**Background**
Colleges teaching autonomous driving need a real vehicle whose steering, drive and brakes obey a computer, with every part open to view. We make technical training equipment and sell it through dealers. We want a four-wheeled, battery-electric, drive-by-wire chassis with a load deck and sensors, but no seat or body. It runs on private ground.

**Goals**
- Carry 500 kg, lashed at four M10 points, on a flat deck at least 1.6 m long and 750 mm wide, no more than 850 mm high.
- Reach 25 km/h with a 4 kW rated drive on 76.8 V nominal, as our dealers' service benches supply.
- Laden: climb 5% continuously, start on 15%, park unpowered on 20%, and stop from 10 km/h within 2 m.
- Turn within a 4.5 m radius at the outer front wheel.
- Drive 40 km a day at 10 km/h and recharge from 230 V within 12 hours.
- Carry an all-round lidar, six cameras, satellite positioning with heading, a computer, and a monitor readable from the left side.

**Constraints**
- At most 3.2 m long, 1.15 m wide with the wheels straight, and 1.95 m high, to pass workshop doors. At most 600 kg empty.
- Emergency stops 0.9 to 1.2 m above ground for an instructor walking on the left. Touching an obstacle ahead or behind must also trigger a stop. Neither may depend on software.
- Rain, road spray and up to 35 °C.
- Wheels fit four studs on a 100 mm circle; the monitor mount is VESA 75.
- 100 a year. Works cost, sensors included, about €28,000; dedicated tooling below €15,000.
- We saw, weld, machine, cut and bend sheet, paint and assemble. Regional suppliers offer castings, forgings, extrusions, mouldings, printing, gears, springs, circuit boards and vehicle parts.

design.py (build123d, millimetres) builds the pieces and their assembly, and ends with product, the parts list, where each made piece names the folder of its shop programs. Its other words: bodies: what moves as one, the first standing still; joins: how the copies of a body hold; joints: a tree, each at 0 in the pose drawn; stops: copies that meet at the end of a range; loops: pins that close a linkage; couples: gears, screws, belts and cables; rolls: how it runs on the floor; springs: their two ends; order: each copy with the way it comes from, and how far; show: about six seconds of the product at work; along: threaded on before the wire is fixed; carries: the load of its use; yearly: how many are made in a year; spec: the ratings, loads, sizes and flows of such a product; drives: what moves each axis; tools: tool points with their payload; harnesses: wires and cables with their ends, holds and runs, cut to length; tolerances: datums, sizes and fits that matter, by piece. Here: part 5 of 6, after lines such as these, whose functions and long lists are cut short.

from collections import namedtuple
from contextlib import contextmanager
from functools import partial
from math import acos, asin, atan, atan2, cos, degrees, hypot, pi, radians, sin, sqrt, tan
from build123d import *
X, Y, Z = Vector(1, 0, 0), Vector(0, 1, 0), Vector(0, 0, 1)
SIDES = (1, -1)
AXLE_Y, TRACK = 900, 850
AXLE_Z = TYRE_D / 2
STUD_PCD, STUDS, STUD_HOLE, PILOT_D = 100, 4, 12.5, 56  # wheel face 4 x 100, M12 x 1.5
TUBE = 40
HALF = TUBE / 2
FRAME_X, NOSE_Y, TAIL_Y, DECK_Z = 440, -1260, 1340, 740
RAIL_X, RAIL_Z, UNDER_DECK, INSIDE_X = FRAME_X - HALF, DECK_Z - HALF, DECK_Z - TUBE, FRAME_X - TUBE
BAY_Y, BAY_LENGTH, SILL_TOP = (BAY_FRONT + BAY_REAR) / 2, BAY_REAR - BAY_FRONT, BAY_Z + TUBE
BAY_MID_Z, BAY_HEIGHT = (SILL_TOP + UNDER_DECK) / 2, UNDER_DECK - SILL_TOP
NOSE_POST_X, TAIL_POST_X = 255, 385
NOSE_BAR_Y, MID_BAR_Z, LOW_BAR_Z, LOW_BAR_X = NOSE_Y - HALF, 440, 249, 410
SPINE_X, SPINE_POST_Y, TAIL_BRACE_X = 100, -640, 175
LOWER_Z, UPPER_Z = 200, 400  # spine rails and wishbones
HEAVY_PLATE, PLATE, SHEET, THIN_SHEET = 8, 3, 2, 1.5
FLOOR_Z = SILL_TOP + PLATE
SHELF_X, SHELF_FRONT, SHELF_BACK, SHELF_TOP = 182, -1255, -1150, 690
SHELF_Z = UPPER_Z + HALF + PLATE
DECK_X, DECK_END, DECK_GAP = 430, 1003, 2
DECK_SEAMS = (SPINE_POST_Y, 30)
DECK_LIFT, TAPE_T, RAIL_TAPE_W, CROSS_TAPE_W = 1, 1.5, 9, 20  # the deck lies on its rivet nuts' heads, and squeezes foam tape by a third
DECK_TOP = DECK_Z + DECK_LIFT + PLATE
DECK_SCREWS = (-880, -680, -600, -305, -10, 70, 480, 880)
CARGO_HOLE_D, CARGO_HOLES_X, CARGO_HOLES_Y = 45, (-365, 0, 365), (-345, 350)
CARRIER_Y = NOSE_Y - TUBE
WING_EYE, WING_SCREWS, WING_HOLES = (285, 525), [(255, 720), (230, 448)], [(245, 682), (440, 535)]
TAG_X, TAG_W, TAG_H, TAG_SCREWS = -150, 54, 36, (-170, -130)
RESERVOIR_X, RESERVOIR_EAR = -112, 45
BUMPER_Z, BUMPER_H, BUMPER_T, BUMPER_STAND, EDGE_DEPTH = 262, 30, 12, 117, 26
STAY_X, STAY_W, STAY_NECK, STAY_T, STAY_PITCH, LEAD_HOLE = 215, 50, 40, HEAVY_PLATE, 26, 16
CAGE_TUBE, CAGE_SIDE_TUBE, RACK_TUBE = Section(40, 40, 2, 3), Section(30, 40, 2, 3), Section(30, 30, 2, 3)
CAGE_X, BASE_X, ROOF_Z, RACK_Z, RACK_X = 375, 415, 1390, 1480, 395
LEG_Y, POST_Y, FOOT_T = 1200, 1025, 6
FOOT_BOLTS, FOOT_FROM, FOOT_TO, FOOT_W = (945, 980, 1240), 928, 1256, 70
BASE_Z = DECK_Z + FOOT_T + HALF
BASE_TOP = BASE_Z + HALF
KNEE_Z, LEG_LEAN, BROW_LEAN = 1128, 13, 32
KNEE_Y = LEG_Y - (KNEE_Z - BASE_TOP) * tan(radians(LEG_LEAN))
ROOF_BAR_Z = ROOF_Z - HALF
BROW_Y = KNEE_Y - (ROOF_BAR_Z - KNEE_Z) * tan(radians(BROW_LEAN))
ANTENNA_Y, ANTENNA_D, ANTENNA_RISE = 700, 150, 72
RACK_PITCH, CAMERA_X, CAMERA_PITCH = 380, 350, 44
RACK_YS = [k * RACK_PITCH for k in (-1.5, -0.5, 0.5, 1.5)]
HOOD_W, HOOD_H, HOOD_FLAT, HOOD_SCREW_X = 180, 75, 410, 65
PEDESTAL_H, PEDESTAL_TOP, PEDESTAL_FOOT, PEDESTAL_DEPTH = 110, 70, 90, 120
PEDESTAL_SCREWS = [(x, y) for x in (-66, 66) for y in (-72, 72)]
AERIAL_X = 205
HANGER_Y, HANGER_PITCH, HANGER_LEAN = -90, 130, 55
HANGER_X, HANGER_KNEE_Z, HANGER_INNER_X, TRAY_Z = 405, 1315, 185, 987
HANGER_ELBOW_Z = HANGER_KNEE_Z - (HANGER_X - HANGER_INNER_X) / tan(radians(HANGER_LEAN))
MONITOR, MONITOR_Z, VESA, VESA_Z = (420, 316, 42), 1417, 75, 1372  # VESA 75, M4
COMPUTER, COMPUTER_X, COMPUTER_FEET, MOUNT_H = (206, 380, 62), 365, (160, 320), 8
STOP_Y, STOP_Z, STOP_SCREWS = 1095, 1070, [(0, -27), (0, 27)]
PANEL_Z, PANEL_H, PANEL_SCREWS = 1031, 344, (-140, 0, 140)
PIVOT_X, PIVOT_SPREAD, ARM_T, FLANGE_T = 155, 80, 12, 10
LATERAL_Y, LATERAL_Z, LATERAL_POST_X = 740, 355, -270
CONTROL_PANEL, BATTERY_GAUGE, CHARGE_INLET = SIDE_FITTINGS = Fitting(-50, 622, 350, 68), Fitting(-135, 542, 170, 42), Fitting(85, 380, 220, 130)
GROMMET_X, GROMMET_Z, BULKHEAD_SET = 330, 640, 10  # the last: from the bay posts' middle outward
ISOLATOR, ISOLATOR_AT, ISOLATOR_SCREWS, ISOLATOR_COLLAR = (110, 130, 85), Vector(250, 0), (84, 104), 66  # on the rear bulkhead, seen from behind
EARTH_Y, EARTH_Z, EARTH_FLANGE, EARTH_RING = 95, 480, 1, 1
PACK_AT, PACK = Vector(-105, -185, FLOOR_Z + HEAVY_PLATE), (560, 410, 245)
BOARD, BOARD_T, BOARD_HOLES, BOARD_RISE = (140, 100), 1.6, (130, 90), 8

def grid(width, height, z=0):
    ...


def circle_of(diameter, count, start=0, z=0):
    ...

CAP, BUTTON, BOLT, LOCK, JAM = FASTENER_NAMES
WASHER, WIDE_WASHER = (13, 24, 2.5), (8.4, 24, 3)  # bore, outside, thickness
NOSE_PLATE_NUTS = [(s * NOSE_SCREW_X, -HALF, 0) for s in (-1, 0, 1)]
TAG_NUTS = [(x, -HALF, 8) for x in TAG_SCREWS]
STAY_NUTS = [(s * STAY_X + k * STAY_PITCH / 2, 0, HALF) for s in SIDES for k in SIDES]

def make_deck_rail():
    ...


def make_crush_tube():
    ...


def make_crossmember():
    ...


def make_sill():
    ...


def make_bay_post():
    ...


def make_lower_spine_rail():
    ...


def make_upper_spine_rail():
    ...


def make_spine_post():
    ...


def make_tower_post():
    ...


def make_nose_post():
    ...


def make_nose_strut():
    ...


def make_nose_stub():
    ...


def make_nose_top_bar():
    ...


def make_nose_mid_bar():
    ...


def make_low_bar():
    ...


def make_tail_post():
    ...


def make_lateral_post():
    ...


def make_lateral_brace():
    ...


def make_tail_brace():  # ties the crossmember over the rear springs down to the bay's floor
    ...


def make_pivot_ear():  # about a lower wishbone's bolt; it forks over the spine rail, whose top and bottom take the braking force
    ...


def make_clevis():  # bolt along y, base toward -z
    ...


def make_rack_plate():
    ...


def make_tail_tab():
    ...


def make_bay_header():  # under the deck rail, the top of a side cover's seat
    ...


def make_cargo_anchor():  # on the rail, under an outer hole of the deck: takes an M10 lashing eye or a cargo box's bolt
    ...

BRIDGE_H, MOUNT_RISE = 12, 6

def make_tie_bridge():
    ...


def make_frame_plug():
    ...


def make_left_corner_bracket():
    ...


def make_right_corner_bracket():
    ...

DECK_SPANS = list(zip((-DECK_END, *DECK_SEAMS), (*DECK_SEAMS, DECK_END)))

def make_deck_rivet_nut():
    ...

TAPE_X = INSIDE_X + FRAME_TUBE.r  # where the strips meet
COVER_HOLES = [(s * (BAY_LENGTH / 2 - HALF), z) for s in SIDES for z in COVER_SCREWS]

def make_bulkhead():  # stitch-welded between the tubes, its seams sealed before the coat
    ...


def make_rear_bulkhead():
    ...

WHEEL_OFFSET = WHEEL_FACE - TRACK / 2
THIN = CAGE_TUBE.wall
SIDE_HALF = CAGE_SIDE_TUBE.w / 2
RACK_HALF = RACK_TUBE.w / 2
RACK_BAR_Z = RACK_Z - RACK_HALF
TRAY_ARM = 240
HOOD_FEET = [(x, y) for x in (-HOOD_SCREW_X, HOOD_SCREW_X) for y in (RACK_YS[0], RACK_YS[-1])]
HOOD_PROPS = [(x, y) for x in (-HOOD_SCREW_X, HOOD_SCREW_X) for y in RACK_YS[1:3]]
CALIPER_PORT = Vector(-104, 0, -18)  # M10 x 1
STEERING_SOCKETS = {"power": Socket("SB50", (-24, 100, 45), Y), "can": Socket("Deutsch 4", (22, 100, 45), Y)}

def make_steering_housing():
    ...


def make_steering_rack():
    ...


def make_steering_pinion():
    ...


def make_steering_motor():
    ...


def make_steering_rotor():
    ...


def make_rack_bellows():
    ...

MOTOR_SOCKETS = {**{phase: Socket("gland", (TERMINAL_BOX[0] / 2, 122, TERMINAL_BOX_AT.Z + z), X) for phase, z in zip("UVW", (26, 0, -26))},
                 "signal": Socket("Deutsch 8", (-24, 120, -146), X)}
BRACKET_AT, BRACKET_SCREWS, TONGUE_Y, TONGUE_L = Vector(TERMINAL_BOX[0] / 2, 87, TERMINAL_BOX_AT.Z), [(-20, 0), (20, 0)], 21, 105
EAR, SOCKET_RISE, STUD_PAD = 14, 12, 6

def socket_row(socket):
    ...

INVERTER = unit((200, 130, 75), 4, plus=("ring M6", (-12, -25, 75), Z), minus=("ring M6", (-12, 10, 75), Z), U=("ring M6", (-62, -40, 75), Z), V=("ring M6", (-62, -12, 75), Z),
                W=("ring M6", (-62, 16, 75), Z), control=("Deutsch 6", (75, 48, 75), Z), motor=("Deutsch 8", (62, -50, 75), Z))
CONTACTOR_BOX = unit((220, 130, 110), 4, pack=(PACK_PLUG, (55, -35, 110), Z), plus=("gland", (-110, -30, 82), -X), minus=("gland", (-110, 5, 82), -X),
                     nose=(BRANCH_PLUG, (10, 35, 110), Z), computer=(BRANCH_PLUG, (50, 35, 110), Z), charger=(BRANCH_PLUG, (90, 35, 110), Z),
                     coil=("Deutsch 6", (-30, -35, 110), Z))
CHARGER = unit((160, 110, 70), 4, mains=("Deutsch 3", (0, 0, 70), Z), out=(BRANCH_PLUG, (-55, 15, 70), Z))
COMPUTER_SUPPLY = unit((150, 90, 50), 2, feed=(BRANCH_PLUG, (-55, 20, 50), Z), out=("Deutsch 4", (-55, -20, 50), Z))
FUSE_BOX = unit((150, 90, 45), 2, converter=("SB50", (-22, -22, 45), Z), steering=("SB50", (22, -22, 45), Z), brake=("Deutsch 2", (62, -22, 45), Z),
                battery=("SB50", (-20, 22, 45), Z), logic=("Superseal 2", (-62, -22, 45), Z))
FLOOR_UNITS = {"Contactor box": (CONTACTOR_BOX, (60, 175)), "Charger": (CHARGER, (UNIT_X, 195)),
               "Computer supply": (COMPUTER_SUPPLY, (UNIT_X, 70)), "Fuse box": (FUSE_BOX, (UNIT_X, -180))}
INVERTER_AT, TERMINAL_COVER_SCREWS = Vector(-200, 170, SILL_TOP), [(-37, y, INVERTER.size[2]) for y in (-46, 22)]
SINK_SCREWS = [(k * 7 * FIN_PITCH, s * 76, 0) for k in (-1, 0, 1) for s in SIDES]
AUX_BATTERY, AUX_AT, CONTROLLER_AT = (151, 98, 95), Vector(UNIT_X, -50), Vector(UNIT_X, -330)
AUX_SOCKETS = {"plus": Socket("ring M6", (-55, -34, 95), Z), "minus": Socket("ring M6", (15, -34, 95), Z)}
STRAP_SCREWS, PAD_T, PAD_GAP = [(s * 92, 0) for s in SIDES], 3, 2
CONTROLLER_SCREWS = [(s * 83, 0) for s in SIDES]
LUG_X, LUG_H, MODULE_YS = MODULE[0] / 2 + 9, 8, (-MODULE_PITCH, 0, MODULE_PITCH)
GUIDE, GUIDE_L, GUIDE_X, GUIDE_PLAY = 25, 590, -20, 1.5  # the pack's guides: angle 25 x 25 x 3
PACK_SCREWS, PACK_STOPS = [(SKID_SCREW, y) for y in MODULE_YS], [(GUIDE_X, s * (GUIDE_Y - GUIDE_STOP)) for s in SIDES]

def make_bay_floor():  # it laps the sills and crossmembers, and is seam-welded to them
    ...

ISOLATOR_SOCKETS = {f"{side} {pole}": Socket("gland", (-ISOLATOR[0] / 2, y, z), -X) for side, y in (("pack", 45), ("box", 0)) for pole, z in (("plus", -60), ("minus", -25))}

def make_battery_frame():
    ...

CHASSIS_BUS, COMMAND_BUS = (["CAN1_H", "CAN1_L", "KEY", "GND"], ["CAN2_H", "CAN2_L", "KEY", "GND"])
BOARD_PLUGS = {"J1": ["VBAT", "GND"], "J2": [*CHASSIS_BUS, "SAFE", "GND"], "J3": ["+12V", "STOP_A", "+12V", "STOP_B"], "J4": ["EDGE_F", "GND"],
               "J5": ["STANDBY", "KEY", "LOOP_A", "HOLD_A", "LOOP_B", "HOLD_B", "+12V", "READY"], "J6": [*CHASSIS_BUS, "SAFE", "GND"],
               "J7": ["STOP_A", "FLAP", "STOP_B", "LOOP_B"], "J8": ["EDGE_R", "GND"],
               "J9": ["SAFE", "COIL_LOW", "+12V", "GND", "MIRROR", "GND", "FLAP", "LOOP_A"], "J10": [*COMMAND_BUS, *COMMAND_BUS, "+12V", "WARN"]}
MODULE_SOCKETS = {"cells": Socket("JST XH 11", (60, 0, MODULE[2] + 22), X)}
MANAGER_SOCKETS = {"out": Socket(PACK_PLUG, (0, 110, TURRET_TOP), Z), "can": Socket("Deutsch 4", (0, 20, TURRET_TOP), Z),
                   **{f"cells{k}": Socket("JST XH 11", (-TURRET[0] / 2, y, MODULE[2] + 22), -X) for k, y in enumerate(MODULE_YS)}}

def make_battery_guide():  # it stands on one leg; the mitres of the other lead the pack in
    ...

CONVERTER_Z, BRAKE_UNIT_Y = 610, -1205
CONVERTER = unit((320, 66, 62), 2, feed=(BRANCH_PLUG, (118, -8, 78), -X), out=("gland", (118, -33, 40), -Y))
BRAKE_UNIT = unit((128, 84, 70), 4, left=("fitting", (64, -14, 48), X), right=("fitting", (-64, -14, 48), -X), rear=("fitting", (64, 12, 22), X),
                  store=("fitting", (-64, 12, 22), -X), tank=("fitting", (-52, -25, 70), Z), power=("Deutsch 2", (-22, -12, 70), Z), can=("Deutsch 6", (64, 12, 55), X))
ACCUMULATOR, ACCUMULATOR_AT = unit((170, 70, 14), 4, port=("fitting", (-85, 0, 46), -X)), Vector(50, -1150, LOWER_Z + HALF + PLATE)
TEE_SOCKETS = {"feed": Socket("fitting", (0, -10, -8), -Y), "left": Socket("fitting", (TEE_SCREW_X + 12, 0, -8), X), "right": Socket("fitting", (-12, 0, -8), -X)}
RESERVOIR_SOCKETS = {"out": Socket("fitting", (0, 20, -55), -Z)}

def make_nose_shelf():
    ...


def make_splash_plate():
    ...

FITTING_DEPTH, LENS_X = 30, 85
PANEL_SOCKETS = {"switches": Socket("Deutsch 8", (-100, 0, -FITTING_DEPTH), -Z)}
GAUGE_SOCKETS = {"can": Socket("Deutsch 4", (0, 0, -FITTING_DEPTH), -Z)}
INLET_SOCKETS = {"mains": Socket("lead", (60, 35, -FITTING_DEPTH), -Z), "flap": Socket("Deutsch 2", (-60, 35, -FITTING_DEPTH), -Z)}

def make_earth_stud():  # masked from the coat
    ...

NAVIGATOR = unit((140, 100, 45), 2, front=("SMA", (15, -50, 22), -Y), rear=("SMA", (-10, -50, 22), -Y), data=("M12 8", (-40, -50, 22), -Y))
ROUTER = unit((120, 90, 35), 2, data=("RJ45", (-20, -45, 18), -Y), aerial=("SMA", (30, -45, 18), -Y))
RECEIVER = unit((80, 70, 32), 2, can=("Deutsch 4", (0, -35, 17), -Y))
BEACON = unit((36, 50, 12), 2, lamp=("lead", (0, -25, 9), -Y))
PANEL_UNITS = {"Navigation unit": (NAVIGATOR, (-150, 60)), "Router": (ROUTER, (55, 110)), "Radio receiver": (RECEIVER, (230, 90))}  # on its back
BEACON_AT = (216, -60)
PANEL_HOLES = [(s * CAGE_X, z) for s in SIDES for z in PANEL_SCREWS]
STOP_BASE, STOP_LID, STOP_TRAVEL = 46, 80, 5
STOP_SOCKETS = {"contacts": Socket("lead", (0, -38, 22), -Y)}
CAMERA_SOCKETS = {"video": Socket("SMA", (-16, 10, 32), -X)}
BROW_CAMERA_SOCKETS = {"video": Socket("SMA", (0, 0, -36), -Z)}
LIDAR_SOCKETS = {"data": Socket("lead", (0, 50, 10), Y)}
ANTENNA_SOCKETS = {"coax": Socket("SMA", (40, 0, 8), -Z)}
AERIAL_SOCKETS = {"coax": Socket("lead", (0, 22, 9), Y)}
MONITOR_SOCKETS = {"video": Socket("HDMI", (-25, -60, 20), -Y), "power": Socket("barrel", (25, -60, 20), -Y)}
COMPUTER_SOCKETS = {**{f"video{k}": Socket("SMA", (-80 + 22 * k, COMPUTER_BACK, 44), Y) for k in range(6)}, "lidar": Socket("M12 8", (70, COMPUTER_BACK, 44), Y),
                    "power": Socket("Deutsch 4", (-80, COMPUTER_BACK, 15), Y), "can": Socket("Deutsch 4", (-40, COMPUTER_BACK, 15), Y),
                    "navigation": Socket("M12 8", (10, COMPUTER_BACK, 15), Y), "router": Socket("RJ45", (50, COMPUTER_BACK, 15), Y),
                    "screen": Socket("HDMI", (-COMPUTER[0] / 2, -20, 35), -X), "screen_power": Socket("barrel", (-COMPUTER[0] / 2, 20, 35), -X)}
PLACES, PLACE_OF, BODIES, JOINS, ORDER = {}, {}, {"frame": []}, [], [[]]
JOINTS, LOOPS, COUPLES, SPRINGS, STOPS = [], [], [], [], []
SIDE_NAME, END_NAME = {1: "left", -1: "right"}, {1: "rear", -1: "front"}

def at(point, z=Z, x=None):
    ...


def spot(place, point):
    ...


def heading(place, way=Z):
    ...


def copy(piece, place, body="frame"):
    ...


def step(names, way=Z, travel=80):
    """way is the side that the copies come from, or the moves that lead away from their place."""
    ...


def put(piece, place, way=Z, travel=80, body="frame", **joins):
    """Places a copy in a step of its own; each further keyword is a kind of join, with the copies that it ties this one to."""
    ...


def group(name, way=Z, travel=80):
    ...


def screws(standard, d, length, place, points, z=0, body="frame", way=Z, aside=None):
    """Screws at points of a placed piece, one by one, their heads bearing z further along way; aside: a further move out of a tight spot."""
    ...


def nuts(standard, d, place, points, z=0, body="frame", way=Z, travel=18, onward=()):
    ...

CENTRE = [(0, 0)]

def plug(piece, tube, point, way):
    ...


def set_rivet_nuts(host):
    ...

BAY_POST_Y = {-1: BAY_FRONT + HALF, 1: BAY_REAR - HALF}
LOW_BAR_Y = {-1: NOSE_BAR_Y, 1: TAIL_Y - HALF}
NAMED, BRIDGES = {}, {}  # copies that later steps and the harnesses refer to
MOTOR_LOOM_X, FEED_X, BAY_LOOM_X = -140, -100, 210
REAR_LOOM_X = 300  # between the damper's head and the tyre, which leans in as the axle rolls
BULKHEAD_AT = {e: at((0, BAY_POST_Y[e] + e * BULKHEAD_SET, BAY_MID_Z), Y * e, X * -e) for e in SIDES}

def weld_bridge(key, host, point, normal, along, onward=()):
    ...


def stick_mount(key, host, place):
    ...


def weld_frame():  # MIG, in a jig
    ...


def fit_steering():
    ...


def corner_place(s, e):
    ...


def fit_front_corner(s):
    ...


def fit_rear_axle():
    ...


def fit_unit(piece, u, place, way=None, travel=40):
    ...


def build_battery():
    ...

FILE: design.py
def fit_bay():
    put("Heat sink", at(INVERTER_AT), -Z)
    screws(BUTTON, 5, 12, at(INVERTER_AT), SINK_SCREWS, PLATE)
    fit_unit("Inverter", INVERTER, at(INVERTER_AT))
    place = BULKHEAD_AT[1] * Pos(ISOLATOR_AT)
    case, handle = step([copy("Isolator", place), copy("Isolator handle", place, "isolator handle")], [Y * -80, Z * 400])
    screws(BUTTON, 5, 12, place, grid(*ISOLATOR_SCREWS), THIN_SHEET, aside=Vector(0, 120, 400))
    JOINTS.append({"name": "isolator", "type": "hinge", "on": "frame", "moves": "isolator handle", "at": place.position, "axis": Y, "range": [0, 90], "holds_by": [handle, case]})
    STOPS.extend({"joint": "isolator", "at": end, "between": [handle, case]} for end in (0, 90))
    for piece, (u, (x, y)) in FLOOR_UNITS.items():
        fit_unit(piece, u, at((x, y, FLOOR_Z)))
    place = at(AUX_AT + Z * FLOOR_Z)
    put("Battery band", place, Z, 20, glue=[NAMED["battery frame"]])
    put("Auxiliary battery", place)
    with group("battery strap", Z, 120):
        strap = put("Battery strap", place * Pos(Z * HEAVY_PLATE))
        put("Battery pad", place * Pos(Z * (AUX_BATTERY[2] + PAD_GAP - PAD_T)), -Z, 100, glue=[strap])
    screws(BUTTON, 5, 8, place, STRAP_SCREWS, HEAVY_PLATE + SHEET)
    place = at(CONTROLLER_AT + Z * FLOOR_Z)
    step([copy("Board standoff", place * Pos(q)) for q in grid(*BOARD_HOLES)], Z, 15)
    put("Controller board", place * Pos(Z * BOARD_RISE))
    screws(CAP, 3, 6, place, grid(*BOARD_HOLES), BOARD_RISE + BOARD_T)
    put("Controller cover", place)
    screws(BUTTON, 5, 16, place, CONTROLLER_SCREWS, PLATE)
    with group("battery", -X, 650):
        build_battery()
    screws(CAP, 6, 20, at(PACK_AT), PACK_SCREWS)
    for x, y in PACK_STOPS:
        put("Shoulder screw", at(PACK_AT) * Pos(x, y, GUIDE - HEAVY_PLATE), Z, 40)


def fit_nose():
    fit_unit("Brake accumulator", ACCUMULATOR, at(ACCUMULATOR_AT), [Z * 2, X * 500])
    fit_unit("Brake unit", BRAKE_UNIT, at((0, BRAKE_UNIT_Y, SHELF_Z)), [Z * 45, Y * -200])
    place = at((0, SHELF_BACK - PLATE, CONVERTER_Z), -Y)
    step([copy("Converter", place), copy("Converter header", place)], -Y, 200)
    screws(BUTTON, 5, 16, place, CONVERTER.screws, PLATE)
    place = at((RESERVOIR_X, NOSE_Y, RAIL_Z))
    put("Brake reservoir", place, Z, 100)
    screws(BUTTON, 5, 16, place, [(s * RESERVOIR_EAR, 0) for s in SIDES], PLATE, way=Y)
    front = at((0, CARRIER_Y, 0), -Y)
    for s in SIDES:
        with group(f"{SIDE_NAME[s]} wing", -Y):
            wing = put("Wing plate", at((s * WING_EYE[0], CARRIER_Y - PLATE * (s < 0), WING_EYE[1]), Y * -s, X * s))
            put("Wing boss", front * Pos(s * WING_EYE[0], WING_EYE[1], PLATE), -Y, 20, weld=[wing])
        screws(BUTTON, 6, 16, front, [(s * x, z) for x, z in WING_SCREWS], PLATE)
    put("Nose plate", front * Pos(0, RAIL_Z), -Y)
    screws(BUTTON, 6, 16, front, [(x, RAIL_Z) for x, _, _ in NOSE_PLATE_NUTS], PLATE)
    put("Type plate", front * Pos(TAG_X, MID_BAR_Z + TAG_NUTS[0][2]), -Y)
    screws(BUTTON, 4, 12, front, [(x, MID_BAR_Z + z) for x, _, z in TAG_NUTS], SHEET)


def fit_bumper(e):
    bar = at((0, LOW_BAR_Y[e], LOW_BAR_Z + HALF), Z, X * -e)
    place = bar * Pos(0, -BUMPER_STAND, BUMPER_Z - LOW_BAR_Z - HALF)
    with group(f"{END_NAME[e]} bumper", Y * e):
        carrier = put("Bumper carrier", place)
        for s in SIDES:
            NAMED["stay", -e * s, e] = put("Bumper stay", bar * at((s * STAY_X, 0, STAY_T * (s < 0)), Z * s, X * s), Y * -e, 30, weld=[carrier])
        NAMED["edge", e] = put("Contact edge", place, Y * e, 40, glue=[carrier])
    screws(CAP, 6, 20, bar, [q[:2] for q in STAY_NUTS], STAY_T)


COVER_X = FRAME_X + DECK_LIFT
COVER_AT = {s: at((s * COVER_X, BAY_Y, BAY_MID_Z), X * s, Y * s) for s in SIDES}


def close_bay():
    put("Terminal cover", at(INVERTER_AT), Z, 30)
    screws(BUTTON, 4, 10, at(INVERTER_AT), TERMINAL_COVER_SCREWS, PLATE)
    for (s, e), piece in {(1, -1): "Grommet", (-1, 1): "Grommet", (1, 1): "Medium grommet", (-1, -1): "Small grommet"}.items():
        NAMED["grommet", s, e] = put(piece, BULKHEAD_AT[e] * Pos(-e * s * GROMMET_X, GROMMET_Z - BAY_MID_Z, THIN_SHEET), Y * e, 12)
    for metal in ("frame", "cover"):
        nuts(LOCK, 6, PLACE_OF[NAMED["earth", metal]], CENTRE, EARTH_FLANGE + EARTH_RING, onward=[Y * -50, Z * 300] if metal == "frame" else ())
    with group("right cover", -X, 30):
        put("Cover gasket", COVER_AT[-1], X, 20, glue=[put("Right bay cover", COVER_AT[-1])])
    screws(BUTTON, 5, 12, COVER_AT[-1], COVER_HOLES, SHEET)


def fit_left_cover():
    with group("left cover", X, 30):
        cover = put("Left bay cover", COVER_AT[1])
        NAMED["earth", "cover"] = put("Earth stud", at((COVER_X, EARTH_Y, EARTH_Z), -X), -X, 20, weld=[cover])
        set_rivet_nuts(cover)
        put("Cover gasket", COVER_AT[1], -X, 20, glue=[cover])
    screws(BUTTON, 5, 12, COVER_AT[1], COVER_HOLES, SHEET)
    for piece, fitting in zip(("Control panel", "Battery gauge", "Charge inlet"), SIDE_FITTINGS):
        place = at((COVER_X + SHEET, fitting.y, fitting.z), X)
        case, *lenses = step([copy(piece, place), *([copy("Ready lens", place * Pos(LENS_X, 0, SHEET))] if fitting is CONTROL_PANEL else [])], X, 60)
        JOINS.extend([lens, case, "press"] for lens in lenses)
        screws(BUTTON, 4, 12, place, [(k * (fitting.w / 2 - 8), 0) for k in SIDES], SHEET)


def fit_deck():
    for s, rail in NAMED["deck_rails"].items():
        put("Rail tape", at((s * (TAPE_X + RAIL_TAPE_W / 2), 0, DECK_Z)), Z, 20, glue=[rail])
    for y, bar in NAMED["deck_bars"].items():
        if abs(y) < DECK_END:
            put("Cross tape", at((0, y, DECK_Z)), Z, 20, glue=[bar])
    for anchor in NAMED["anchors"]:
        put("Anchor gasket", PLACE_OF[anchor] * Pos(Z * FLANGE_T), Z, 20, glue=[anchor])
    for piece, (y0, y1) in zip(("Front deck panel", "Middle deck panel", "Rear deck panel"), DECK_SPANS):
        put(piece, at((0, (y0 + y1) / 2, DECK_Z + DECK_LIFT)), [Z * 60, X * -900])
        screws(BUTTON, 5, 16, at(Z * DECK_TOP), [(s * RAIL_X, y) for y in DECK_SCREWS if y0 < y < y1 for s in SIDES])
    step([copy("Deck plug", at((x, y, DECK_TOP))) for x in CARGO_HOLES_X for y in CARGO_HOLES_Y], Z, 20)


def fit_wheel(s, e):
    wheel, place = f"{SIDE_NAME[s]} {END_NAME[e]} wheel", at((s * TRACK / 2, e * AXLE_Y, AXLE_Z), X * s)
    _, NAMED["tyre", wheel] = step([copy("Wheel", place, wheel), copy("Tyre", place, wheel)], X * s, 170)
    step([copy("Wheel nut", place * Pos(q), wheel) for q in circle_of(STUD_PCD, STUDS, 45, WHEEL_OFFSET + 10)], X * s, 30)


def leaning(angle, e):
    return Vector(0, -e * sin(radians(angle)), cos(radians(angle)))


def weld_gantry(e):
    foot = lambda s: at((s * RAIL_X, e * POST_Y, DECK_Z + FOOT_T * (s != e)), Z * (s * e), X * s)
    first = put("Cage foot", foot(1))
    outer, inner = bars = [put("Base bar", at((0, e * y, BASE_Z)), weld=[first]) for y in (LEG_Y, POST_Y)]
    put("Cage foot", foot(-1), -Z, weld=bars)
    legs = {}
    for s in SIDES:
        put("Base tie", at((s * (BASE_X - HALF), e * (LEG_Y + POST_Y) / 2, BASE_Z)), weld=bars)
        lower = NAMED["leg", s, e] = put("Lower leg", at((s * CAGE_X, e * LEG_Y, BASE_TOP), leaning(LEG_LEAN, e), X * e), weld=[outer])
        post = NAMED["post", s, e] = put("Cage post", at((s * CAGE_X, e * POST_Y, BASE_TOP), Z, X * e), weld=[inner])
        legs[s] = put("Upper leg", at((s * CAGE_X, e * KNEE_Y, KNEE_Z), leaning(BROW_LEAN, e), X * e), weld=[lower, post])
        if e > 0:
            weld_bridge(("post", s), post, (s * (CAGE_X - SIDE_HALF), POST_Y + 6, STOP_Z), X * -s, Z)
        put("Leg cap", at((s * CAGE_X, e * (BROW_Y - (HALF - SHEET) * tan(radians(BROW_LEAN))), ROOF_Z - SHEET)), weld=[legs[s]])
        put("Stop plate", at((s * (CAGE_X + SIDE_HALF), e * STOP_Y, STOP_Z), X * s, Y * e), X * s, weld=[lower, post])
    NAMED["brow", e] = put("Brow bar", at((0, e * BROW_Y, ROOF_BAR_Z), Z, X * -e), weld=legs.values())
    NAMED["base", e], NAMED["legs", e] = bars, legs


def weld_cage():
    weld_gantry(-1)
    rails = {s: put("Roof rail", at((s * CAGE_X, 0, ROOF_BAR_Z), Y, -X), Y, weld=[NAMED["legs", -1][s]]) for s in SIDES}
    with group("rear gantry", Y):
        weld_gantry(1)
    JOINS.extend([rails[s], NAMED["legs", 1][s], "weld"] for s in SIDES)
    antenna_bars = {e: put("Antenna bar", at((0, e * ANTENNA_Y, ROOF_BAR_Z)), weld=rails.values()) for e in SIDES}
    bars = []
    for y in RACK_YS:
        posts = [put("Rack post", at((s * CAGE_X, y, ROOF_Z), Z, Y), weld=[rails[s]]) for s in SIDES]
        bars.append(put("Rack bar", at((0, y, RACK_BAR_Z)), weld=posts))
    for k, y in enumerate(RACK_YS[:-1]):
        for s in SIDES:
            put("Rack tie", at((s * CAGE_X, y + RACK_PITCH / 2, RACK_BAR_Z)), weld=bars[k:k + 2])
    heads, arms, hanger_ys = [], [], [HANGER_Y + s * HANGER_PITCH / 2 for s in SIDES]
    for s, y in zip(SIDES, hanger_ys):
        heads.append(put("Hanger head", at((HANGER_X, y, HANGER_KNEE_Z), Z, Y), X, weld=[rails[1]]))
        slant = Vector(sin(radians(HANGER_LEAN)), 0, cos(radians(HANGER_LEAN)))
        crank = NAMED["crank", s] = put("Hanger crank", at((HANGER_INNER_X, y, HANGER_ELBOW_Z), slant, Y), -Z, weld=heads[-1:])
        drop = put("Hanger drop", at((HANGER_INNER_X, y, TRAY_Z - RACK_TUBE.h), Z, Y), -Z, weld=[crank])
        arms.append(put("Tray arm", at((HANGER_INNER_X + RACK_HALF + TRAY_ARM / 2, y, TRAY_Z - RACK_HALF)), X, weld=[drop]))
    put("Computer tray", at((COMPUTER_X, HANGER_Y, TRAY_Z)), weld=arms)
    put("Monitor plate", at((HANGER_X + RACK_HALF, HANGER_Y, VESA_Z), X), X, weld=heads)
    for host in (*bars, NAMED["brow", -1], *(NAMED["post", s, 1] for s in SIDES)):  # once the cage is coated
        set_rivet_nuts(host)
    for y, head, arm in zip(hanger_ys, heads, arms):
        plug("Rack plug", head, (HANGER_X, y, RACK_Z), Z)
        plug("Rack plug", arm, (HANGER_INNER_X + RACK_HALF + TRAY_ARM, y, TRAY_Z - RACK_HALF), X)
    for s in SIDES:
        for bar, y in zip(bars, RACK_YS):
            plug("Rack plug", bar, (s * RACK_X, y, RACK_BAR_Z), X * s)
        for e in SIDES:
            for bar, y in zip(NAMED["base", e], (LEG_Y, POST_Y)):
                plug("Cage plug", bar, (s * BASE_X, e * y, BASE_Z), X * s)
    NAMED.update(roof_rails=rails, rack_bars=bars, antenna_bars=antenna_bars)


CAMERA_PLACES = [(1, RACK_YS[0]), *((s, y) for y in RACK_YS[1:3] for s in SIDES)]  # side, y


def fit_cage():
    with group("cage"):
        weld_cage()
    feet = [(s * RAIL_X, e * y) for s in SIDES for e in SIDES for y in FOOT_BOLTS]
    step([copy("Wide washer", at((x, y, DECK_Z + FOOT_T))) for x, y in feet], Z, 20)
    screws(BOLT, 8, 60, at(Z * DECK_Z), feet, FOOT_T + WIDE_WASHER[2])
    nuts(LOCK, 8, at(Z * UNDER_DECK), feet, way=-Z)
    rack = at(Z * RACK_Z)
    step([copy("Hood prop", rack * Pos(x, y)) for x, y in HOOD_PROPS], Z, 15)
    set_rivet_nuts(put("Sensor hood", rack))
    screws(BUTTON, 4, 12, rack, HOOD_FEET, PLATE)
    screws(BUTTON, 4, 10, rack, HOOD_PROPS, HOOD_H)
    pedestal = rack * Pos(Z * HOOD_H)
    with group("lidar"):
        put("Lidar pedestal", pedestal)
        put("Lidar", pedestal * Pos(Z * PEDESTAL_H))
        put("Lidar screw", pedestal * at(Z * (PEDESTAL_H - PLATE), -Z), -Z, 15)
    screws(BUTTON, 4, 12, pedestal, PEDESTAL_SCREWS, PLATE)
    for s, y in CAMERA_PLACES:
        place = at((s * CAMERA_X, y, RACK_Z), Z, X * s)
        put("Camera hood", place)
        put("Camera", place * Pos(Z * PLATE))
        screws(BUTTON, 4, 16, place, [(k * CAMERA_PITCH / 2, 0) for k in SIDES], PLATE + SHEET)
    magnet, _ = step([copy(piece, at((AERIAL_X, RACK_YS[0], RACK_Z))) for piece in ("Aerial magnet", "Fin aerial")])
    JOINS.append([magnet, NAMED["rack_bars"][0], "magnet"])
    place = at((0, -BROW_Y - HALF, ROOF_BAR_Z), -Y)
    put("Brow camera", place, -Y)
    screws(BUTTON, 4, 12, place, [(k * CAMERA_PITCH / 2, 0) for k in SIDES], SHEET)
    for e in SIDES:
        place = at((0, e * ANTENNA_Y, ROOF_Z))
        put("Antenna stud", place)
        screws(CAP, 8, 16, place, CENTRE, THIN, way=-Z, aside=Z * -TUBE)
        NAMED["antenna", e] = put("Antenna", place * at(Z * ANTENNA_RISE, Z, -X), Z, 30)
        place, button = at((CAGE_X + SIDE_HALF + PLATE, e * STOP_Y, STOP_Z), X), f"{END_NAME[e]} stop button"
        NAMED["stop", e], lid, head = step([copy("Stop box", place), copy("Stop box lid", place), copy("Stop button", place, button)], X)
        screws(BUTTON, 4, 10, place, STOP_SCREWS, PLATE, way=-Z)
        JOINTS.append({"name": button, "type": "slide", "on": "frame", "moves": button, "at": spot(place, Z * STOP_LID), "axis": -X, "range": [0, STOP_TRAVEL], "holds_by": [head, lid]})
        STOPS.extend({"joint": button, "at": end, "between": [head, lid]} for end in (0, STOP_TRAVEL))
    panel = at((0, POST_Y - HALF - PLATE, PANEL_Z), Y, -X)
    sheet = put("Equipment panel", panel, -Y)
    screws(BUTTON, 4, 12, panel, PANEL_HOLES, way=-Z)
    set_rivet_nuts(sheet)
    for key, (x, y) in {"data": (-240, -130), "router": (-30, -115), "aerials": (150, -150), "antennas": (-90, -150)}.items():
        stick_mount(key, sheet, panel * at((x, y, PLATE), -Y, X))
    for piece, (u, (x, y)) in PANEL_UNITS.items():
        fit_unit(piece, u, panel * Pos(x, y, PLATE))
    fit_unit("Warning lamp", BEACON, panel * at(BEACON_AT, -Z, -X))
    place = at((HANGER_X + RACK_HALF + PLATE, HANGER_Y, VESA_Z), X)
    put("Monitor", place, X)
    screws(BUTTON, 4, 10, place, grid(VESA, VESA), PLATE, way=-Z)
    tray = at((COMPUTER_X, HANGER_Y, TRAY_Z + PLATE))
    with group("computer", X, 250):
        put("Computer", tray * Pos(Z * MOUNT_H))
        step([copy("Rubber mount", tray * Pos(q)) for q in grid(*COMPUTER_FEET)], -Z, 15)
    screws(BUTTON, 5, 8, tray, grid(*COMPUTER_FEET), PLATE, way=-Z)


weld_frame()
fit_steering()
for side in SIDES:
    fit_front_corner(side)
fit_rear_axle()
fit_bay()
fit_nose()
fit_left_cover()
for end in SIDES:
    fit_bumper(end)
fit_cage()
NAMED["before wiring"] = ORDER[0][-1]["put"][0]
close_bay()
fit_deck()
for side in SIDES:
    for end in SIDES:
        fit_wheel(side, end)


# ---------------------------------------------------------------- Wiring and brake lines
#
# 76.8 V, 125 A: battery > isolator > contactor box > inverter (80 A) > traction motor. The charger's 15 A branch lies ahead of the contactor;
#   so do those of converter and computer supply, behind a relay that the board holds while the key is on and until the computer has shut down.
# 13.8 V, 50 A: converter and auxiliary battery > fuse box > steering gear (33 A, 47 A peak, fused at 50), brake unit (25 A), controller board (5 A).
# 24 V, 25 A: computer supply > computer, which feeds monitor, cameras, lidar, router and navigation unit over their own leads.
# 230 V, 6.3 A: fused charge inlet > charger; the charger, the frame and the inlet's cover each have an earth wire of their own.
# Motor loom: the inverter drives the motor, reads its encoder and thermistor, and lifts its parking brake.
# Front loom: steering gear and brake unit, which have their own drivers, on CAN 1 (J2); front stop button (J3); front contact edge (J4).
# Bay loom: key, reset and ready lamp (J5); inverter, battery manager and gauge on CAN 1 (J6); contactor, relay and the inlet's flap switch (J9).
# Rear loom: rear stop button (J7); rear contact edge (J8); receiver and computer on CAN 2, each with key and ground, and the warning lamp (J10).
# Either stop button, either contact edge or an open charging flap drops a safety relay on the board, and with it the line SAFE, until reset by hand.
#   SAFE feeds the contactor's coil, the inverter's enable and the brake unit's release: without it the drive is dead and both brakes are on.

HARNESSES = []
HEAVY, BRANCH, THICK, MEDIUM = "25 mm2 silicone 600 V orange", "2.5 mm2 silicone 600 V", "10 mm2 silicone", "AWG12 silicone"
BUS_CABLE, SAFE_CABLE = (f"{cores}x0.34 screened twisted-pair cable" for cores in (4, 6))
POWER_PINS = {"amps": 25, "mm2": 4}  # Deutsch DTP, size 12 contacts
LABELLED = "a coloured, numbered label at plug and socket"
COLOURS = ("brown", "blue", "green", "yellow", "grey", "pink", "red", "black")
EDGE_PINS = (1, 3)  # brown and blue of a three-pole M8 plug, IEC 61076-2-104


def end_at(name, table, key=None, toward=None):
    """The plug, lead or ring terminal at a unit's socket; a ring's wire leaves toward that side."""
    socket = table[key] if key else next(iter(table.values()))
    place = PLACE_OF[name]
    foot, out = spot(place, socket.at), heading(place, socket.out)
    if toward:
        return {"on": name, "by": socket.kind, "at": foot + out * STUD_PAD, "out": toward, "row": out}
    return {"on": name, "by": socket.kind.replace("gland", "lead"), "at": foot + out * SOCKET_RISE, "out": out, "row": heading(place, socket_row(socket)), "keyed": LABELLED}


def board_ends(*refs):
    return {ref: {"board": "Controller board-1", "ref": ref, "keyed": LABELLED} for ref in refs}


def edge_plug(e):
    return {"on": NAMED["edge", e], "by": "M8 3", "at": (0, LOW_BAR_Y[e] + e * (BUMPER_STAND + BUMPER_T / 2), BUMPER_Z), "out": Y * -e}


def tie(name, point, along):
    return {"tie": name, "at": point, "along": along}


def bridge(key, radius):
    name = BRIDGES[key]
    return tie(name, spot(PLACE_OF[name], Y * (radius + (BRIDGE_H if "bridge" in name else MOUNT_RISE))), heading(PLACE_OF[name], X))


def sealed(s, e):
    name = NAMED["grommet", s, e]
    return {"by": name, "at": PLACE_OF[name].position, "along": Y, "after": name}


def fork(point, along):
    return {"at": point, "along": along}


def covered(*via, cover="tape"):
    return {"via": list(via), "cover": cover}


def pair(plus, minus, start, finish, amps, size=MEDIUM):
    return [[plus, f"{start}.1", f"{finish}.1", f"{size} red", amps], [minus, f"{start}.2", f"{finish}.2", f"{size} black", amps]]


def cable(kind, start, finish, nets, amps=0.3, first_pin=1, far_pins=range(1, 9)):
    return {"kind": kind, "from": start, "to": finish, "cores": [[net, str(first_pin + k), str(far_pins[k]), COLOURS[k], amps] for k, net in enumerate(nets)]}


def ready(kind, d, start, finish, **more):
    return {"kind": kind, "d": d, "from": start, "to": finish, **more}


def harness(name, after, ends, runs, **more):
    HARNESSES.append({"name": name, "after": after, "ends": ends, "runs": runs, **more})


def wire_bay(after):
    box, inverter = partial(end_at, "Contactor box-1", CONTACTOR_BOX.sockets), partial(end_at, "Inverter-1", INVERTER.sockets)
    manager, fuses = partial(end_at, "Battery manager-1", MANAGER_SOCKETS), partial(end_at, "Fuse box-1", FUSE_BOX.sockets)
    for k in range(len(MODULE_YS)):
        harness(f"Cell leads {k + 1}", "Battery manager-1", {"module": end_at(f"Battery module-{k + 1}", MODULE_SOCKETS), "manager": manager(f"cells{k}")},
                [["module", 145, "manager"]],
                wires=[[net, f"module.{pin}", f"manager.{pin}", "AWG24 silicone white", 0.1]
                       for pin, net in enumerate([*(f"CELL{8 * k + n}" for n in range(9)), f"NTC{k + 1}", f"NTC{k + 1}_RETURN"], 1)])
    poles = {"plus": "+", "minus": "-"}
    for name, side, socket, net, lengths, way in (("Pack leads", "pack", manager("out"), "PACK", (475, 505), (0, 60, 630)), ("Isolator leads", "box", box("pack"), "FEED", (360, 375), (40, 170, 505))):
        harness(name, "@battery", {"plug": socket, **{pole: end_at("Isolator-1", ISOLATOR_SOCKETS, f"{side} {pole}") for pole in poles}},
                [["plug", length, way, pole] for length, pole in zip(lengths, poles)],
                wires=[[net + sign, f"plug.{pin}", f"{pole}.1", HEAVY, 95] for pin, (pole, sign) in enumerate(poles.items(), 1)])
    for pole, sign in poles.items():
        harness(f"Inverter {pole}", after, {"box": box(pole), "inverter": inverter(pole, X)}, [["box", 145, "inverter"]], wires=[["DC" + sign, "box.1", "inverter.1", HEAVY, 80]])
    harness("Charger lead", after, {"charger": end_at("Charger-1", CHARGER.sockets, "out"), "box": box("charger")},
            [covered("charger", 140, "box", cover="orange sleeve")], wires=pair("CHARGE+", "CHARGE-", "charger", "box", 10, BRANCH))
    harness("Supply lead", after, {"box": box("computer"), "supply": end_at("Computer supply-1", COMPUTER_SUPPLY.sockets, "feed")},
            [covered("box", 250, (185, 140, 460), "supply", cover="orange sleeve")], wires=pair("SUPPLY+", "SUPPLY-", "box", "supply", 9, BRANCH))
    earths = {metal: {"on": stud, "by": "ring M6", "at": spot(PLACE_OF[stud], Z * EARTH_FLANGE), "out": out, "row": -X}
              for metal, out in (("frame", -Y), ("cover", Y)) for stud in [NAMED["earth", metal]]}
    harness("Mains lead", after, {"inlet": end_at("Charge inlet-1", INLET_SOCKETS), "charger": end_at("Charger-1", CHARGER.sockets, "mains"), **earths},
            [["inlet", 370, (320, 110, 440), (270, 120, 500), (285, 190, 480), "charger"], ["inlet", 380, (345, 150, 500), (365, 180, 570), (392, 200, 510), "frame"],
             ["inlet", 165, (370, 150, 465), "cover"]],  # with slack to swing the cover open on its rear edge
            wires=[["PE", f"inlet.{pin}", f"{metal}.1", "1.5 mm2 green-yellow", 0] for pin, metal in enumerate(earths, 4)],
            cables=[{"kind": "3x1.0 cable", "from": "inlet", "to": "charger", "cores": [["L", "1", "1", "brown", 4.5], ["N", "2", "2", "blue", 4.5], ["PE", "3", "3", "green-yellow", 0]]}])
    harness("Battery leads", after, {**{pole: end_at("Auxiliary battery-1", AUX_SOCKETS, pole, -Y) for pole in AUX_SOCKETS}, "fuses": fuses("battery")},
            [["fuses", 95, "plus"], ["fuses", 95, "minus"]], wires=[["AUX+", "plus.1", "fuses.1", THICK + " red", 47], ["GND", "minus.1", "fuses.2", THICK + " black", 47]])
    harness("Logic feed", after, {"fuses": fuses("logic"), **board_ends("J1")}, [covered("fuses", 260, (205, -290, 385), "J1", cover="sleeve")],
            wires=pair("VBAT", "GND", "fuses", "J1", 2, "AWG20"))
    harness("Bay loom", after,
            {**board_ends("J5", "J6", "J9"), "panel": end_at("Control panel-1", PANEL_SOCKETS), "gauge": end_at("Battery gauge-1", GAUGE_SOCKETS),
             "manager": manager("can"), "inverter": inverter("control"), "coil": box("coil"), "flap": end_at("Charge inlet-1", INLET_SOCKETS, "flap")},
            [["J5", 210, "rise"], ["J6", 165, "rise"], ["J9", 190, "rise"], covered("rise", 535, (215, -250, 640), "front"), ["front", 335, "panel"],
             ["front", 375, (125, -110, 670), "manager"], ["front", 315, "gauge"], ["front", 405, (250, 110, 560), "flap"],
             covered("front", 395, (170, 220, 680), "rear"), ["rear", 360, (-40, 190, 560), "coil"], ["rear", 390, (-100, 200, 560), "inverter"]],
            holds={"rise": fork((225, -335, 440), Z), "front": bridge((BAY_LOOM_X, DECK_SEAMS[1]), 9), "rear": bridge(("bulkhead", 1), 6)},
            cables=[cable("8x0.5 cable", "J5", "panel", BOARD_PLUGS["J5"]), cable("6x0.5 cable", "J9", "coil", BOARD_PLUGS["J9"][:6], 0.4),
                    cable("2x0.5 cable", "J9", "flap", BOARD_PLUGS["J9"][6:], first_pin=7), cable(SAFE_CABLE, "J6", "inverter", BOARD_PLUGS["J6"]),
                    *(cable(BUS_CABLE, a, b, CHASSIS_BUS) for a, b in (("J6", "manager"), ("manager", "gauge")))])


def wire_motor(after):
    inverter, motor = partial(end_at, "Inverter-1", INVERTER.sockets), partial(end_at, "Motor stator-1", MOTOR_SOCKETS)
    harness("Motor loom", after,
            {**{phase: inverter(phase, -X) for phase in "UVW"}, **{"motor " + phase: motor(phase) for phase in "UVW"}, "feedback": inverter("motor"), "encoder": motor("signal")},
            [["U", 235, (-320, 130, 350), "rise"], ["V", 235, (-320, 158, 350), "rise"], ["W", 235, (-320, 186, 350), "rise"], ["feedback", 285, (-230, 110, 430), "rise"],
             covered("rise", 194, "seal"), covered("seal", 515, "front"), covered("front", 162, "rear"), covered("rear", 640, (MOTOR_LOOM_X, 1150, 665), (MOTOR_LOOM_X, 1290, 530), "fall"),
             ["fall", 89, "motor U"], ["fall", 84, "motor V"], ["fall", 89, "motor W"], ["fall", 130, "encoder"]],
            holds={"rise": fork((-350, 160, 520), Z), "seal": sealed(-1, 1), "front": bridge((MOTOR_LOOM_X, LATERAL_Y), 11), "rear": bridge((MOTOR_LOOM_X, AXLE_Y), 11),
                   "fall": tie("Loom bracket-1", spot(PLACE_OF["Loom bracket-1"], (0, TONGUE_Y + 11, TONGUE_L - 12)), Y)},
            wires=[[phase, f"{phase}.1", f"motor {phase}.1", HEAVY, 80] for phase in "UVW"],
            cables=[cable("8x0.5 screened robot cable", "feedback", "encoder", ["ENC_5V", "ENC_GND", "SIN", "COS", "PTC+", "PTC-", "PARK+", "PARK-"], 1)])

def wire_nose(after):
    fuses, brake = partial(end_at, "Fuse box-1", FUSE_BOX.sockets), partial(end_at, "Brake unit-1", BRAKE_UNIT.sockets)
    harness("Nose feed", after,
            {"box": end_at("Contactor box-1", CONTACTOR_BOX.sockets, "nose"), "converter": end_at("Converter header-1", CONVERTER.sockets, "feed"),
             "fuses": fuses("brake") | POWER_PINS, "brake": brake("power") | POWER_PINS},
            [covered("box", 410, "bay", cover="orange sleeve"), covered("bay", 515, "join", cover="orange sleeve"),
             covered("fuses", 675, (370, -300, 450), (230, -425, 620), "across", cover="sleeve"), covered("across", 410, (-230, -330, 660), "join", cover="sleeve"),
             covered("join", 72, "seal"), covered("seal", 185, "rear"), covered("rear", 263, "front"), covered("front", 405, (-260, -1130, 725), "post"),
             covered("post", 390, (-150, -1268, 590), (20, -1255, 545), "converter", cover="conduit 13"), covered("post", 315, (-190, -1232, 560), (-80, -1228, 566), "brake", cover="conduit 13")],
            holds={"bay": bridge((FEED_X, DECK_SEAMS[1]), 5), "across": bridge(("bulkhead", -1), 5), "join": fork((-GROMMET_X, -400, GROMMET_Z), Y), "seal": sealed(-1, -1),
                   "rear": bridge((-GROMMET_X, SPINE_POST_Y), 6), "front": bridge((-GROMMET_X, -AXLE_Y), 6),
                   "post": tie(NAMED["nose_posts"][-1], (HALF + 6 - NOSE_POST_X, NOSE_Y + HALF, 665), Z)},
            wires=pair("NOSE+", "NOSE-", "box", "converter", 11, BRANCH) + pair("BRAKE+", "GND", "fuses", "brake", 12))
    steering, post, rail, leg = partial(end_at, "Steering housing-1", STEERING_SOCKETS), NAMED["spine_posts"][1], NAMED["lower"][1], NAMED["leg", 1, -1]
    harness("Front loom", after,
            {**board_ends("J2", "J3", "J4"), "charge": fuses("converter"), "fused": fuses("steering"), "converter": end_at("Converter-1", CONVERTER.sockets, "out"),
             "steering": steering("power"), "steering bus": steering("can"), "brake bus": brake("can"), "stop": end_at(NAMED["stop", -1], STOP_SOCKETS), "edge": edge_plug(-1)},
            [["J2", 265, "rise"], ["J3", 265, "rise"], ["J4", 260, "rise"], covered("charge", 260, "rise", cover="sleeve"), covered("fused", 255, "rise", cover="sleeve"),
             covered("rise", 175, "seal"), covered("seal", 179, "rear"), covered("rear", 263, "front"), covered("front", 385, (275, -1130, 685), "post"),
             covered("post", 225, (190, -1200, 515), "converter", cover="sleeve"), ["post", 220, "brake bus"],
             ["front", 405, (335, -1110, 715), "leg"], covered("leg", 180, (385, -1135, 945), "stop", cover="grey sleeve"),
             covered("rear", 395, (250, -740, 660), "spine"), covered("spine", 325, (128, -605, 430), (60, -570, 370), "steering", cover="sleeve"),
             ["spine", 330, (136, -605, 420), (100, -560, 350), "steering bus"],
             ["spine", 232, "ankle"], ["ankle", 345, (128, -680, 182), (92, -770, 174), "keel"], ["keel", 345, (65, -1060, 175), "chin"], ["chin", 182, (35, -1305, 220), "edge"]],
            holds={"rise": fork((310, -345, 540), Z), "seal": sealed(1, -1), "rear": bridge((GROMMET_X, SPINE_POST_Y), 11), "front": bridge((GROMMET_X, -AXLE_Y), 8),
                   "post": tie(NAMED["nose_posts"][1], (NOSE_POST_X, NOSE_Y + TUBE + 7, 600), Z),
                   "leg": tie(leg, spot(PLACE_OF[leg], (8, -HALF - 3, 90)), heading(PLACE_OF[leg])), "spine": tie(post, (SPINE_X + HALF + 8, SPINE_POST_Y, 500), Z),
                   "ankle": tie(post, (SPINE_X + HALF + 3, SPINE_POST_Y, 270), Z), "keel": tie(rail, (SPINE_X - 10, -AXLE_Y, LOWER_Z - HALF - 3), Y), "chin": bridge("nose", 3)},
            wires=pair("CHARGE12", "GND", "converter", "charge", 50, THICK) + pair("STEER+", "GND", "fused", "steering", 33, THICK),
            cables=[cable(BUS_CABLE, "J2", "steering bus", CHASSIS_BUS), cable(SAFE_CABLE, "J2", "brake bus", BOARD_PLUGS["J2"]),
                    cable("4x0.5 cable", "J3", "stop", BOARD_PLUGS["J3"], 0.4), cable("2x0.34 cable", "J4", "edge", BOARD_PLUGS["J4"], 0.01, far_pins=EDGE_PINS)])


def wire_cage(after):
    computer, navigator, router = (partial(end_at, name, table) for name, table in
                                   (("Computer-1", COMPUTER_SOCKETS), ("Navigation unit-1", NAVIGATOR.sockets), ("Router-1", ROUTER.sockets)))
    under_rail = lambda s, y, r: tie(NAMED["roof_rails"][s], (s * CAGE_X, y, ROOF_Z - TUBE - r), Y)
    under_rack = lambda k, x, r: tie(NAMED["rack_bars"][k], (x, RACK_YS[k], RACK_Z - RACK_TUBE.h - r), X)
    harness("Rear loom", after,
            {**board_ends("J7", "J8", "J10"), "supply": end_at("Computer supply-1", COMPUTER_SUPPLY.sockets, "out"), "stop": end_at(NAMED["stop", 1], STOP_SOCKETS),
             "edge": edge_plug(1), "receiver": end_at("Radio receiver-1", RECEIVER.sockets), "lamp": end_at("Warning lamp-1", BEACON.sockets),
             "navigator": navigator("data"), "uplink": router("data"), **{key: computer(key) for key in ("power", "can", "navigation", "router")}},
            [["J7", 205, "rise"], ["J8", 195, "rise"], ["J10", 190, "rise"], covered("rise", 490, (325, -220, 670), "bay"), covered("bay", 205, "join"), ["supply", 370, "join"],
             covered("join", 72, "seal"), covered("seal", 465, "front"), covered("front", 162, "rear"), covered("rear", 320, (315, 1075, 740), "foot"),
             ["rear", 600, (325, 1230, 660), "tail"], ["tail", 350, "sill"], ["sill", 162, "edge"],
             covered("rear", 320, (250, 1060, 700), "base"), covered("base", 233, "far base"), ["far base", 355, "receiver"], ["far base", 265, (-190, 1010, 825), "lamp"],
             ["foot", 205, "stop"], covered("foot", 250, "head"), covered("data", 225, "head"),
             ["data", 120, "navigator"], ["data", 220, "spur"], ["spur", 185, "uplink"],
             covered("head", 460, (345, 970, 1325), "eave"), covered("eave", 202, "roof"), covered("roof", 485, (360, 470, 1170), "fan"),
             ["fan", 195, "power"], ["fan", 180, "can"], ["fan", 170, "navigation"], ["fan", 200, "router"]],
            holds={"rise": fork((325, -270, 470), Z), "bay": bridge((GROMMET_X, DECK_SEAMS[1]), 7), "join": fork((GROMMET_X, 220, GROMMET_Z), Y), "seal": sealed(1, 1),
                   "front": bridge((REAR_LOOM_X, LATERAL_Y), 9), "rear": bridge((REAR_LOOM_X, AXLE_Y), 9),
                   "tail": tie(NAMED["tail_post"], (TAIL_POST_X - HALF - 3, LOW_BAR_Y[1], 450), Z),
                   "sill": tie(NAMED["low_bars"][1], (110, LOW_BAR_Y[1], LOW_BAR_Z + HALF + 3), X),
                   "base": tie(NAMED["base", 1][1], (150, POST_Y + HALF + 5, BASE_Z), X), "far base": tie(NAMED["base", 1][1], (-80, POST_Y + HALF + 5, BASE_Z + 10), X),
                   "foot": tie(NAMED["post", 1, 1], (CAGE_X - 8, POST_Y + HALF + 8, 835), Z), "head": bridge(("post", 1), 8), "data": bridge("data", 6), "spur": bridge("router", 3),
                   "eave": under_rail(1, 820, 8), "roof": under_rail(1, 620, 8), "fan": fork((350, 310, 1010), Y)},
            cables=[cable("4x0.5 cable", "J7", "stop", BOARD_PLUGS["J7"], 0.4), cable("2x0.34 cable", "J8", "edge", BOARD_PLUGS["J8"], 0.01, far_pins=EDGE_PINS),
                    cable(BUS_CABLE, "J10", "receiver", COMMAND_BUS), cable(BUS_CABLE, "J10", "can", COMMAND_BUS, 0.1, first_pin=5),
                    cable("2x0.34 cable", "J10", "lamp", BOARD_PLUGS["J10"][8:], first_pin=9), cable("4x1.5 cable", "supply", "power", ["+24V", "0V", "+24V", "0V"], 8),
                    ready("black Cat6", 6, "navigator", "navigation"), ready("black Cat6", 6, "uplink", "router")])
    cameras = {f"camera{k}": end_at(f"Camera-{k + 1}", CAMERA_SOCKETS) for k in range(len(CAMERA_PLACES))}
    cameras[f"camera{len(cameras)}"] = end_at("Brow camera-1", BROW_CAMERA_SOCKETS)
    harness("Roof loom", after, {**cameras, **{f"video{k}": computer(f"video{k}") for k in range(len(cameras))}, "lidar": end_at("Lidar-1", LIDAR_SOCKETS), "points": computer("lidar")},
            [["camera5", 260, "brow"], ["brow", 275, "first"], ["first", 362, "second"], ["camera0", 330, (275, -545, 1450), (330, -520, 1350), "second"], covered("second", 452, "third"),
             ["camera1", 380, (275, -160, 1470), (330, -130, 1360), "third"], ["camera2", 225, (-260, -222, 1475), (-215, -210, 1442), "far front"], ["far front", 332, "near front"],
             ["near front", 425, (320, -150, 1370), "third"], covered("third", 302, "last"),
             ["camera3", 305, (275, 220, 1470), (330, 250, 1360), "last"], ["camera4", 225, (-260, 158, 1475), (-215, 170, 1442), "far rear"], ["far rear", 332, "near rear"],
             ["lidar", 395, (60, 130, 1635), (112, 145, 1545), (122, 155, 1470), "near rear"], covered("near rear", 290, (320, 230, 1360), "last"), covered("last", 405, (365, 420, 1200), "fan"),
             ["fan", 190, "video0"], ["fan", 175, "video1"], ["fan", 170, "video2"], ["fan", 165, "video3"], ["fan", 165, "video4"], ["fan", 165, "video5"], ["fan", 160, "points"]],
            holds={"brow": tie(NAMED["brow", -1], (220, HALF + 2 - BROW_Y, ROOF_BAR_Z), X), "first": under_rail(1, -780, 2), "second": under_rail(1, -420, 3),
                   "third": under_rail(1, 30, 4), "last": under_rail(1, 330, 6), "far front": under_rack(1, -130, 2), "near front": under_rack(1, 200, 2),
                   "far rear": under_rack(2, -130, 2), "near rear": under_rack(2, 200, 4), "fan": fork((365, 280, 1065), Y)},
            cables=[*(ready("coax", 2.8, f"camera{k}", f"video{k}") for k in range(len(cameras))), ready("black Cat6", 6, "lidar", "points")])
    for s, key, start, lead in ((-1, "video", "screen", ready("black HDMI cable", 6, "computer", "monitor")),
                                (1, "power", "screen_power", cable("black 2x0.5 cable", "computer", "monitor", ["+24V", "0V"], 1.5))):
        crank = NAMED["crank", s]
        harness(f"Monitor {key} lead", after, {"computer": computer(start), "monitor": end_at("Monitor-1", MONITOR_SOCKETS, key)},
                [["computer", 225, (160, HANGER_Y + 25 * s, 1100), "crank", 270, "monitor"]], cables=[lead],
                holds={"crank": tie(crank, spot(PLACE_OF[crank], (-s * (RACK_HALF + 3), 0, 45)), heading(PLACE_OF[crank]))})
    harness("Aerial leads", after,
            {**{END_NAME[e] + " antenna": end_at(NAMED["antenna", e], ANTENNA_SOCKETS) for e in SIDES}, "fin": end_at("Fin aerial-1", AERIAL_SOCKETS),
             "front": navigator("front"), "rear": navigator("rear"), "router": router("aerial")},
            [["front antenna", 220, "front bar"], ["front bar", 375, (-300, -665, 1398), (-345, -530, 1338), "first"], ["fin", 370, (170, -505, 1465), "rack"], ["rack", 380, (-300, -550, 1390), (-350, -490, 1336), "first"],
             covered("first", 422, "second"), covered("second", 422, "third"), covered("third", 422, "last"), ["rear antenna", 220, "rear bar"], ["rear bar", 255, (-295, 732, 1398), (-350, 790, 1338), "last"],
             covered("last", 430, (-350, 970, 1325), "head"), covered("head", 310, "panel"), ["panel", 230, "router"], ["panel", 250, "split"],
             ["split", 165, "front"], ["split", 175, "rear"]],
            holds={**{END_NAME[e] + " bar": tie(NAMED["antenna_bars"][e], (-220, e * ANTENNA_Y, ROOF_Z + 2), X) for e in SIDES}, "rack": under_rack(0, -120, 2),
                   "first": under_rail(-1, -420, 3), "second": under_rail(-1, 0, 3), "third": under_rail(-1, 420, 3), "last": under_rail(-1, 840, 3),
                   "head": bridge(("post", -1), 3), "panel": bridge("aerials", 3), "split": bridge("antennas", 3)},
            cables=[ready("coax", 2.8, "front antenna", "front"), ready("coax", 2.8, "rear antenna", "rear"), ready("coax", 2.8, "fin", "router")])


def plumb_brakes(after):
    brake, tee = partial(end_at, "Brake unit-1", BRAKE_UNIT.sockets), partial(end_at, "Brake tee-1", TEE_SOCKETS)
    caliper = lambda s, e: {"on": NAMED["caliper", s, e], "by": "fitting", "at": spot(corner_place(s, e), CALIPER_PORT), "out": X * -s}

    def line(name, start, finish, via, **holds):
        harness(name, after, {"in": start, "out": finish}, [["in", *via, "out"]], holds=holds, cables=[ready("black braided PTFE brake hose 6x3", 6, "in", "out")])

    line("Reservoir hose", end_at("Brake reservoir-1", RESERVOIR_SOCKETS), brake("tank"), [170])
    line("Accumulator hose", brake("store"), end_at("Brake accumulator-1", ACCUMULATOR.sockets), [410, (-205, -1190, 420), (-160, -1165, 300)])
    inner = SPINE_X - HALF - 3
    line("Rear brake line", brake("rear"), tee("feed"),
         [355, (198, -1165, 445), (150, -1115, 440), (88, -1085, 436), "front", 303, "back", 360, (50, -580, 260), "first", 398, "second", 455, (215, 200, 205), "third", 160],
         front=tie(NAMED["upper"][1], (inner, -1030, UPPER_Z + 10), Y), back=tie(NAMED["upper"][1], (inner, -730, UPPER_Z), Y),
         first=bridge(("floor", BAY_POST_Y[-1]), 3), second=bridge(("floor", BAY_Y), 3), third=bridge(("floor", BAY_POST_Y[1]), 3))
    for s in SIDES:
        side, arm = SIDE_NAME[s], NAMED["trailing arm", s]
        line(f"{side.title()} front brake hose", brake(side), caliper(s, -1),
             [305, (s * 205, -1225, 440), (s * 175, -1255, 395), "rail", 405, (s * 190, -1035, 330)], rail=bridge(("hose", s), 3))
        line(f"{side.title()} rear brake hose", tee(side), caliper(s, 1), [265, "arm", 101, "bend", 258],
             **{key: tie(arm, spot(PLACE_OF[arm], (0, HALF + 3, along)), heading(PLACE_OF[arm])) for key, along in (("arm", 220), ("bend", 320))})


for lay in (plumb_brakes, wire_bay, wire_motor, wire_nose, wire_cage):
    lay(NAMED["before wiring"])


def copies(piece, shape):
    return [place * shape for place in PLACES[piece]]


if __name__ == "__main__":
    assembly = Compound(children=[
        *copies("Sill", make_sill()),  # Sill
        *copies("Crossmember", make_crossmember()),  # Crossmember
        *copies("Clevis", make_clevis()),  # Clevis
        *copies("Bay post", make_bay_post()),  # Bay post
        *copies("Bay floor", make_bay_floor()),  # Bay floor
        *copies("Bulkhead", make_bulkhead()),  # Bulkhead
        *copies("Rear bulkhead", make_rear_bulkhead()),  # Rear bulkhead
        *copies("Battery guide", make_battery_guide()),  # Battery guide
        *copies("Battery frame", make_battery_frame()),  # Battery frame
        *copies("Lower spine rail", make_lower_spine_rail()),  # Lower spine rail
        *copies("Nose strut", make_nose_strut()),  # Nose strut
        *copies("Splash plate", make_splash_plate()),  # Splash plate
        *copies("Rack plate", make_rack_plate()),  # Rack plate
        *copies("Spine post", make_spine_post()),  # Spine post
        *copies("Upper spine rail", make_upper_spine_rail()),  # Upper spine rail
        *copies("Nose mid bar", make_nose_mid_bar()),  # Nose mid bar
        *copies("Nose post", make_nose_post()),  # Nose post
        *copies("Tower post", make_tower_post()),  # Tower post
        *copies("Nose shelf", make_nose_shelf()),  # Nose shelf
        *copies("Pivot ear", make_pivot_ear()),  # Pivot ear
        *copies("Deck rail", make_deck_rail()),  # Deck rail
        *copies("Crush tube", make_crush_tube()),  # Crush tube
        *copies("Bay header", make_bay_header()),  # Bay header
        *copies("Cargo anchor", make_cargo_anchor()),  # Cargo anchor
        *copies("Nose top bar", make_nose_top_bar()),  # Nose top bar
        *copies("Tail post", make_tail_post()),  # Tail post
        *copies("Low bar", make_low_bar()),  # Low bar
        *copies("Tail brace", make_tail_brace()),  # Tail brace
        *copies("Lateral post", make_lateral_post()),  # Lateral post
        *copies("Lateral brace", make_lateral_brace()),  # Lateral brace
        *copies("Nose stub", make_nose_stub()),  # Nose stub
        *copies("Left corner bracket", make_left_corner_bracket()),  # Left corner bracket
        *copies("Tail tab", make_tail_tab()),  # Tail tab
        *copies("Right corner bracket", make_right_corner_bracket()),  # Right corner bracket
        *copies("Tie bridge", make_tie_bridge()),  # Tie bridge
        *copies("Earth stud", make_earth_stud()),  # Earth stud
        *copies("Deck rivet nut", make_deck_rivet_nut()),  # Deck rivet nut
        *copies("Frame plug", make_frame_plug()),  # Frame plug
        *copies("Rack bellows", make_rack_bellows()),  # Rack bellows
        *copies("Steering housing", make_steering_housing()),  # Steering housing
        *copies("Steering rack", make_steering_rack()),  # Steering rack
        *copies("Steering pinion", make_steering_pinion()),  # Steering pinion
        *copies("Steering motor", make_steering_motor()),  # Steering motor
        *copies("Steering rotor", make_steering_rotor()),  # Steering rotor
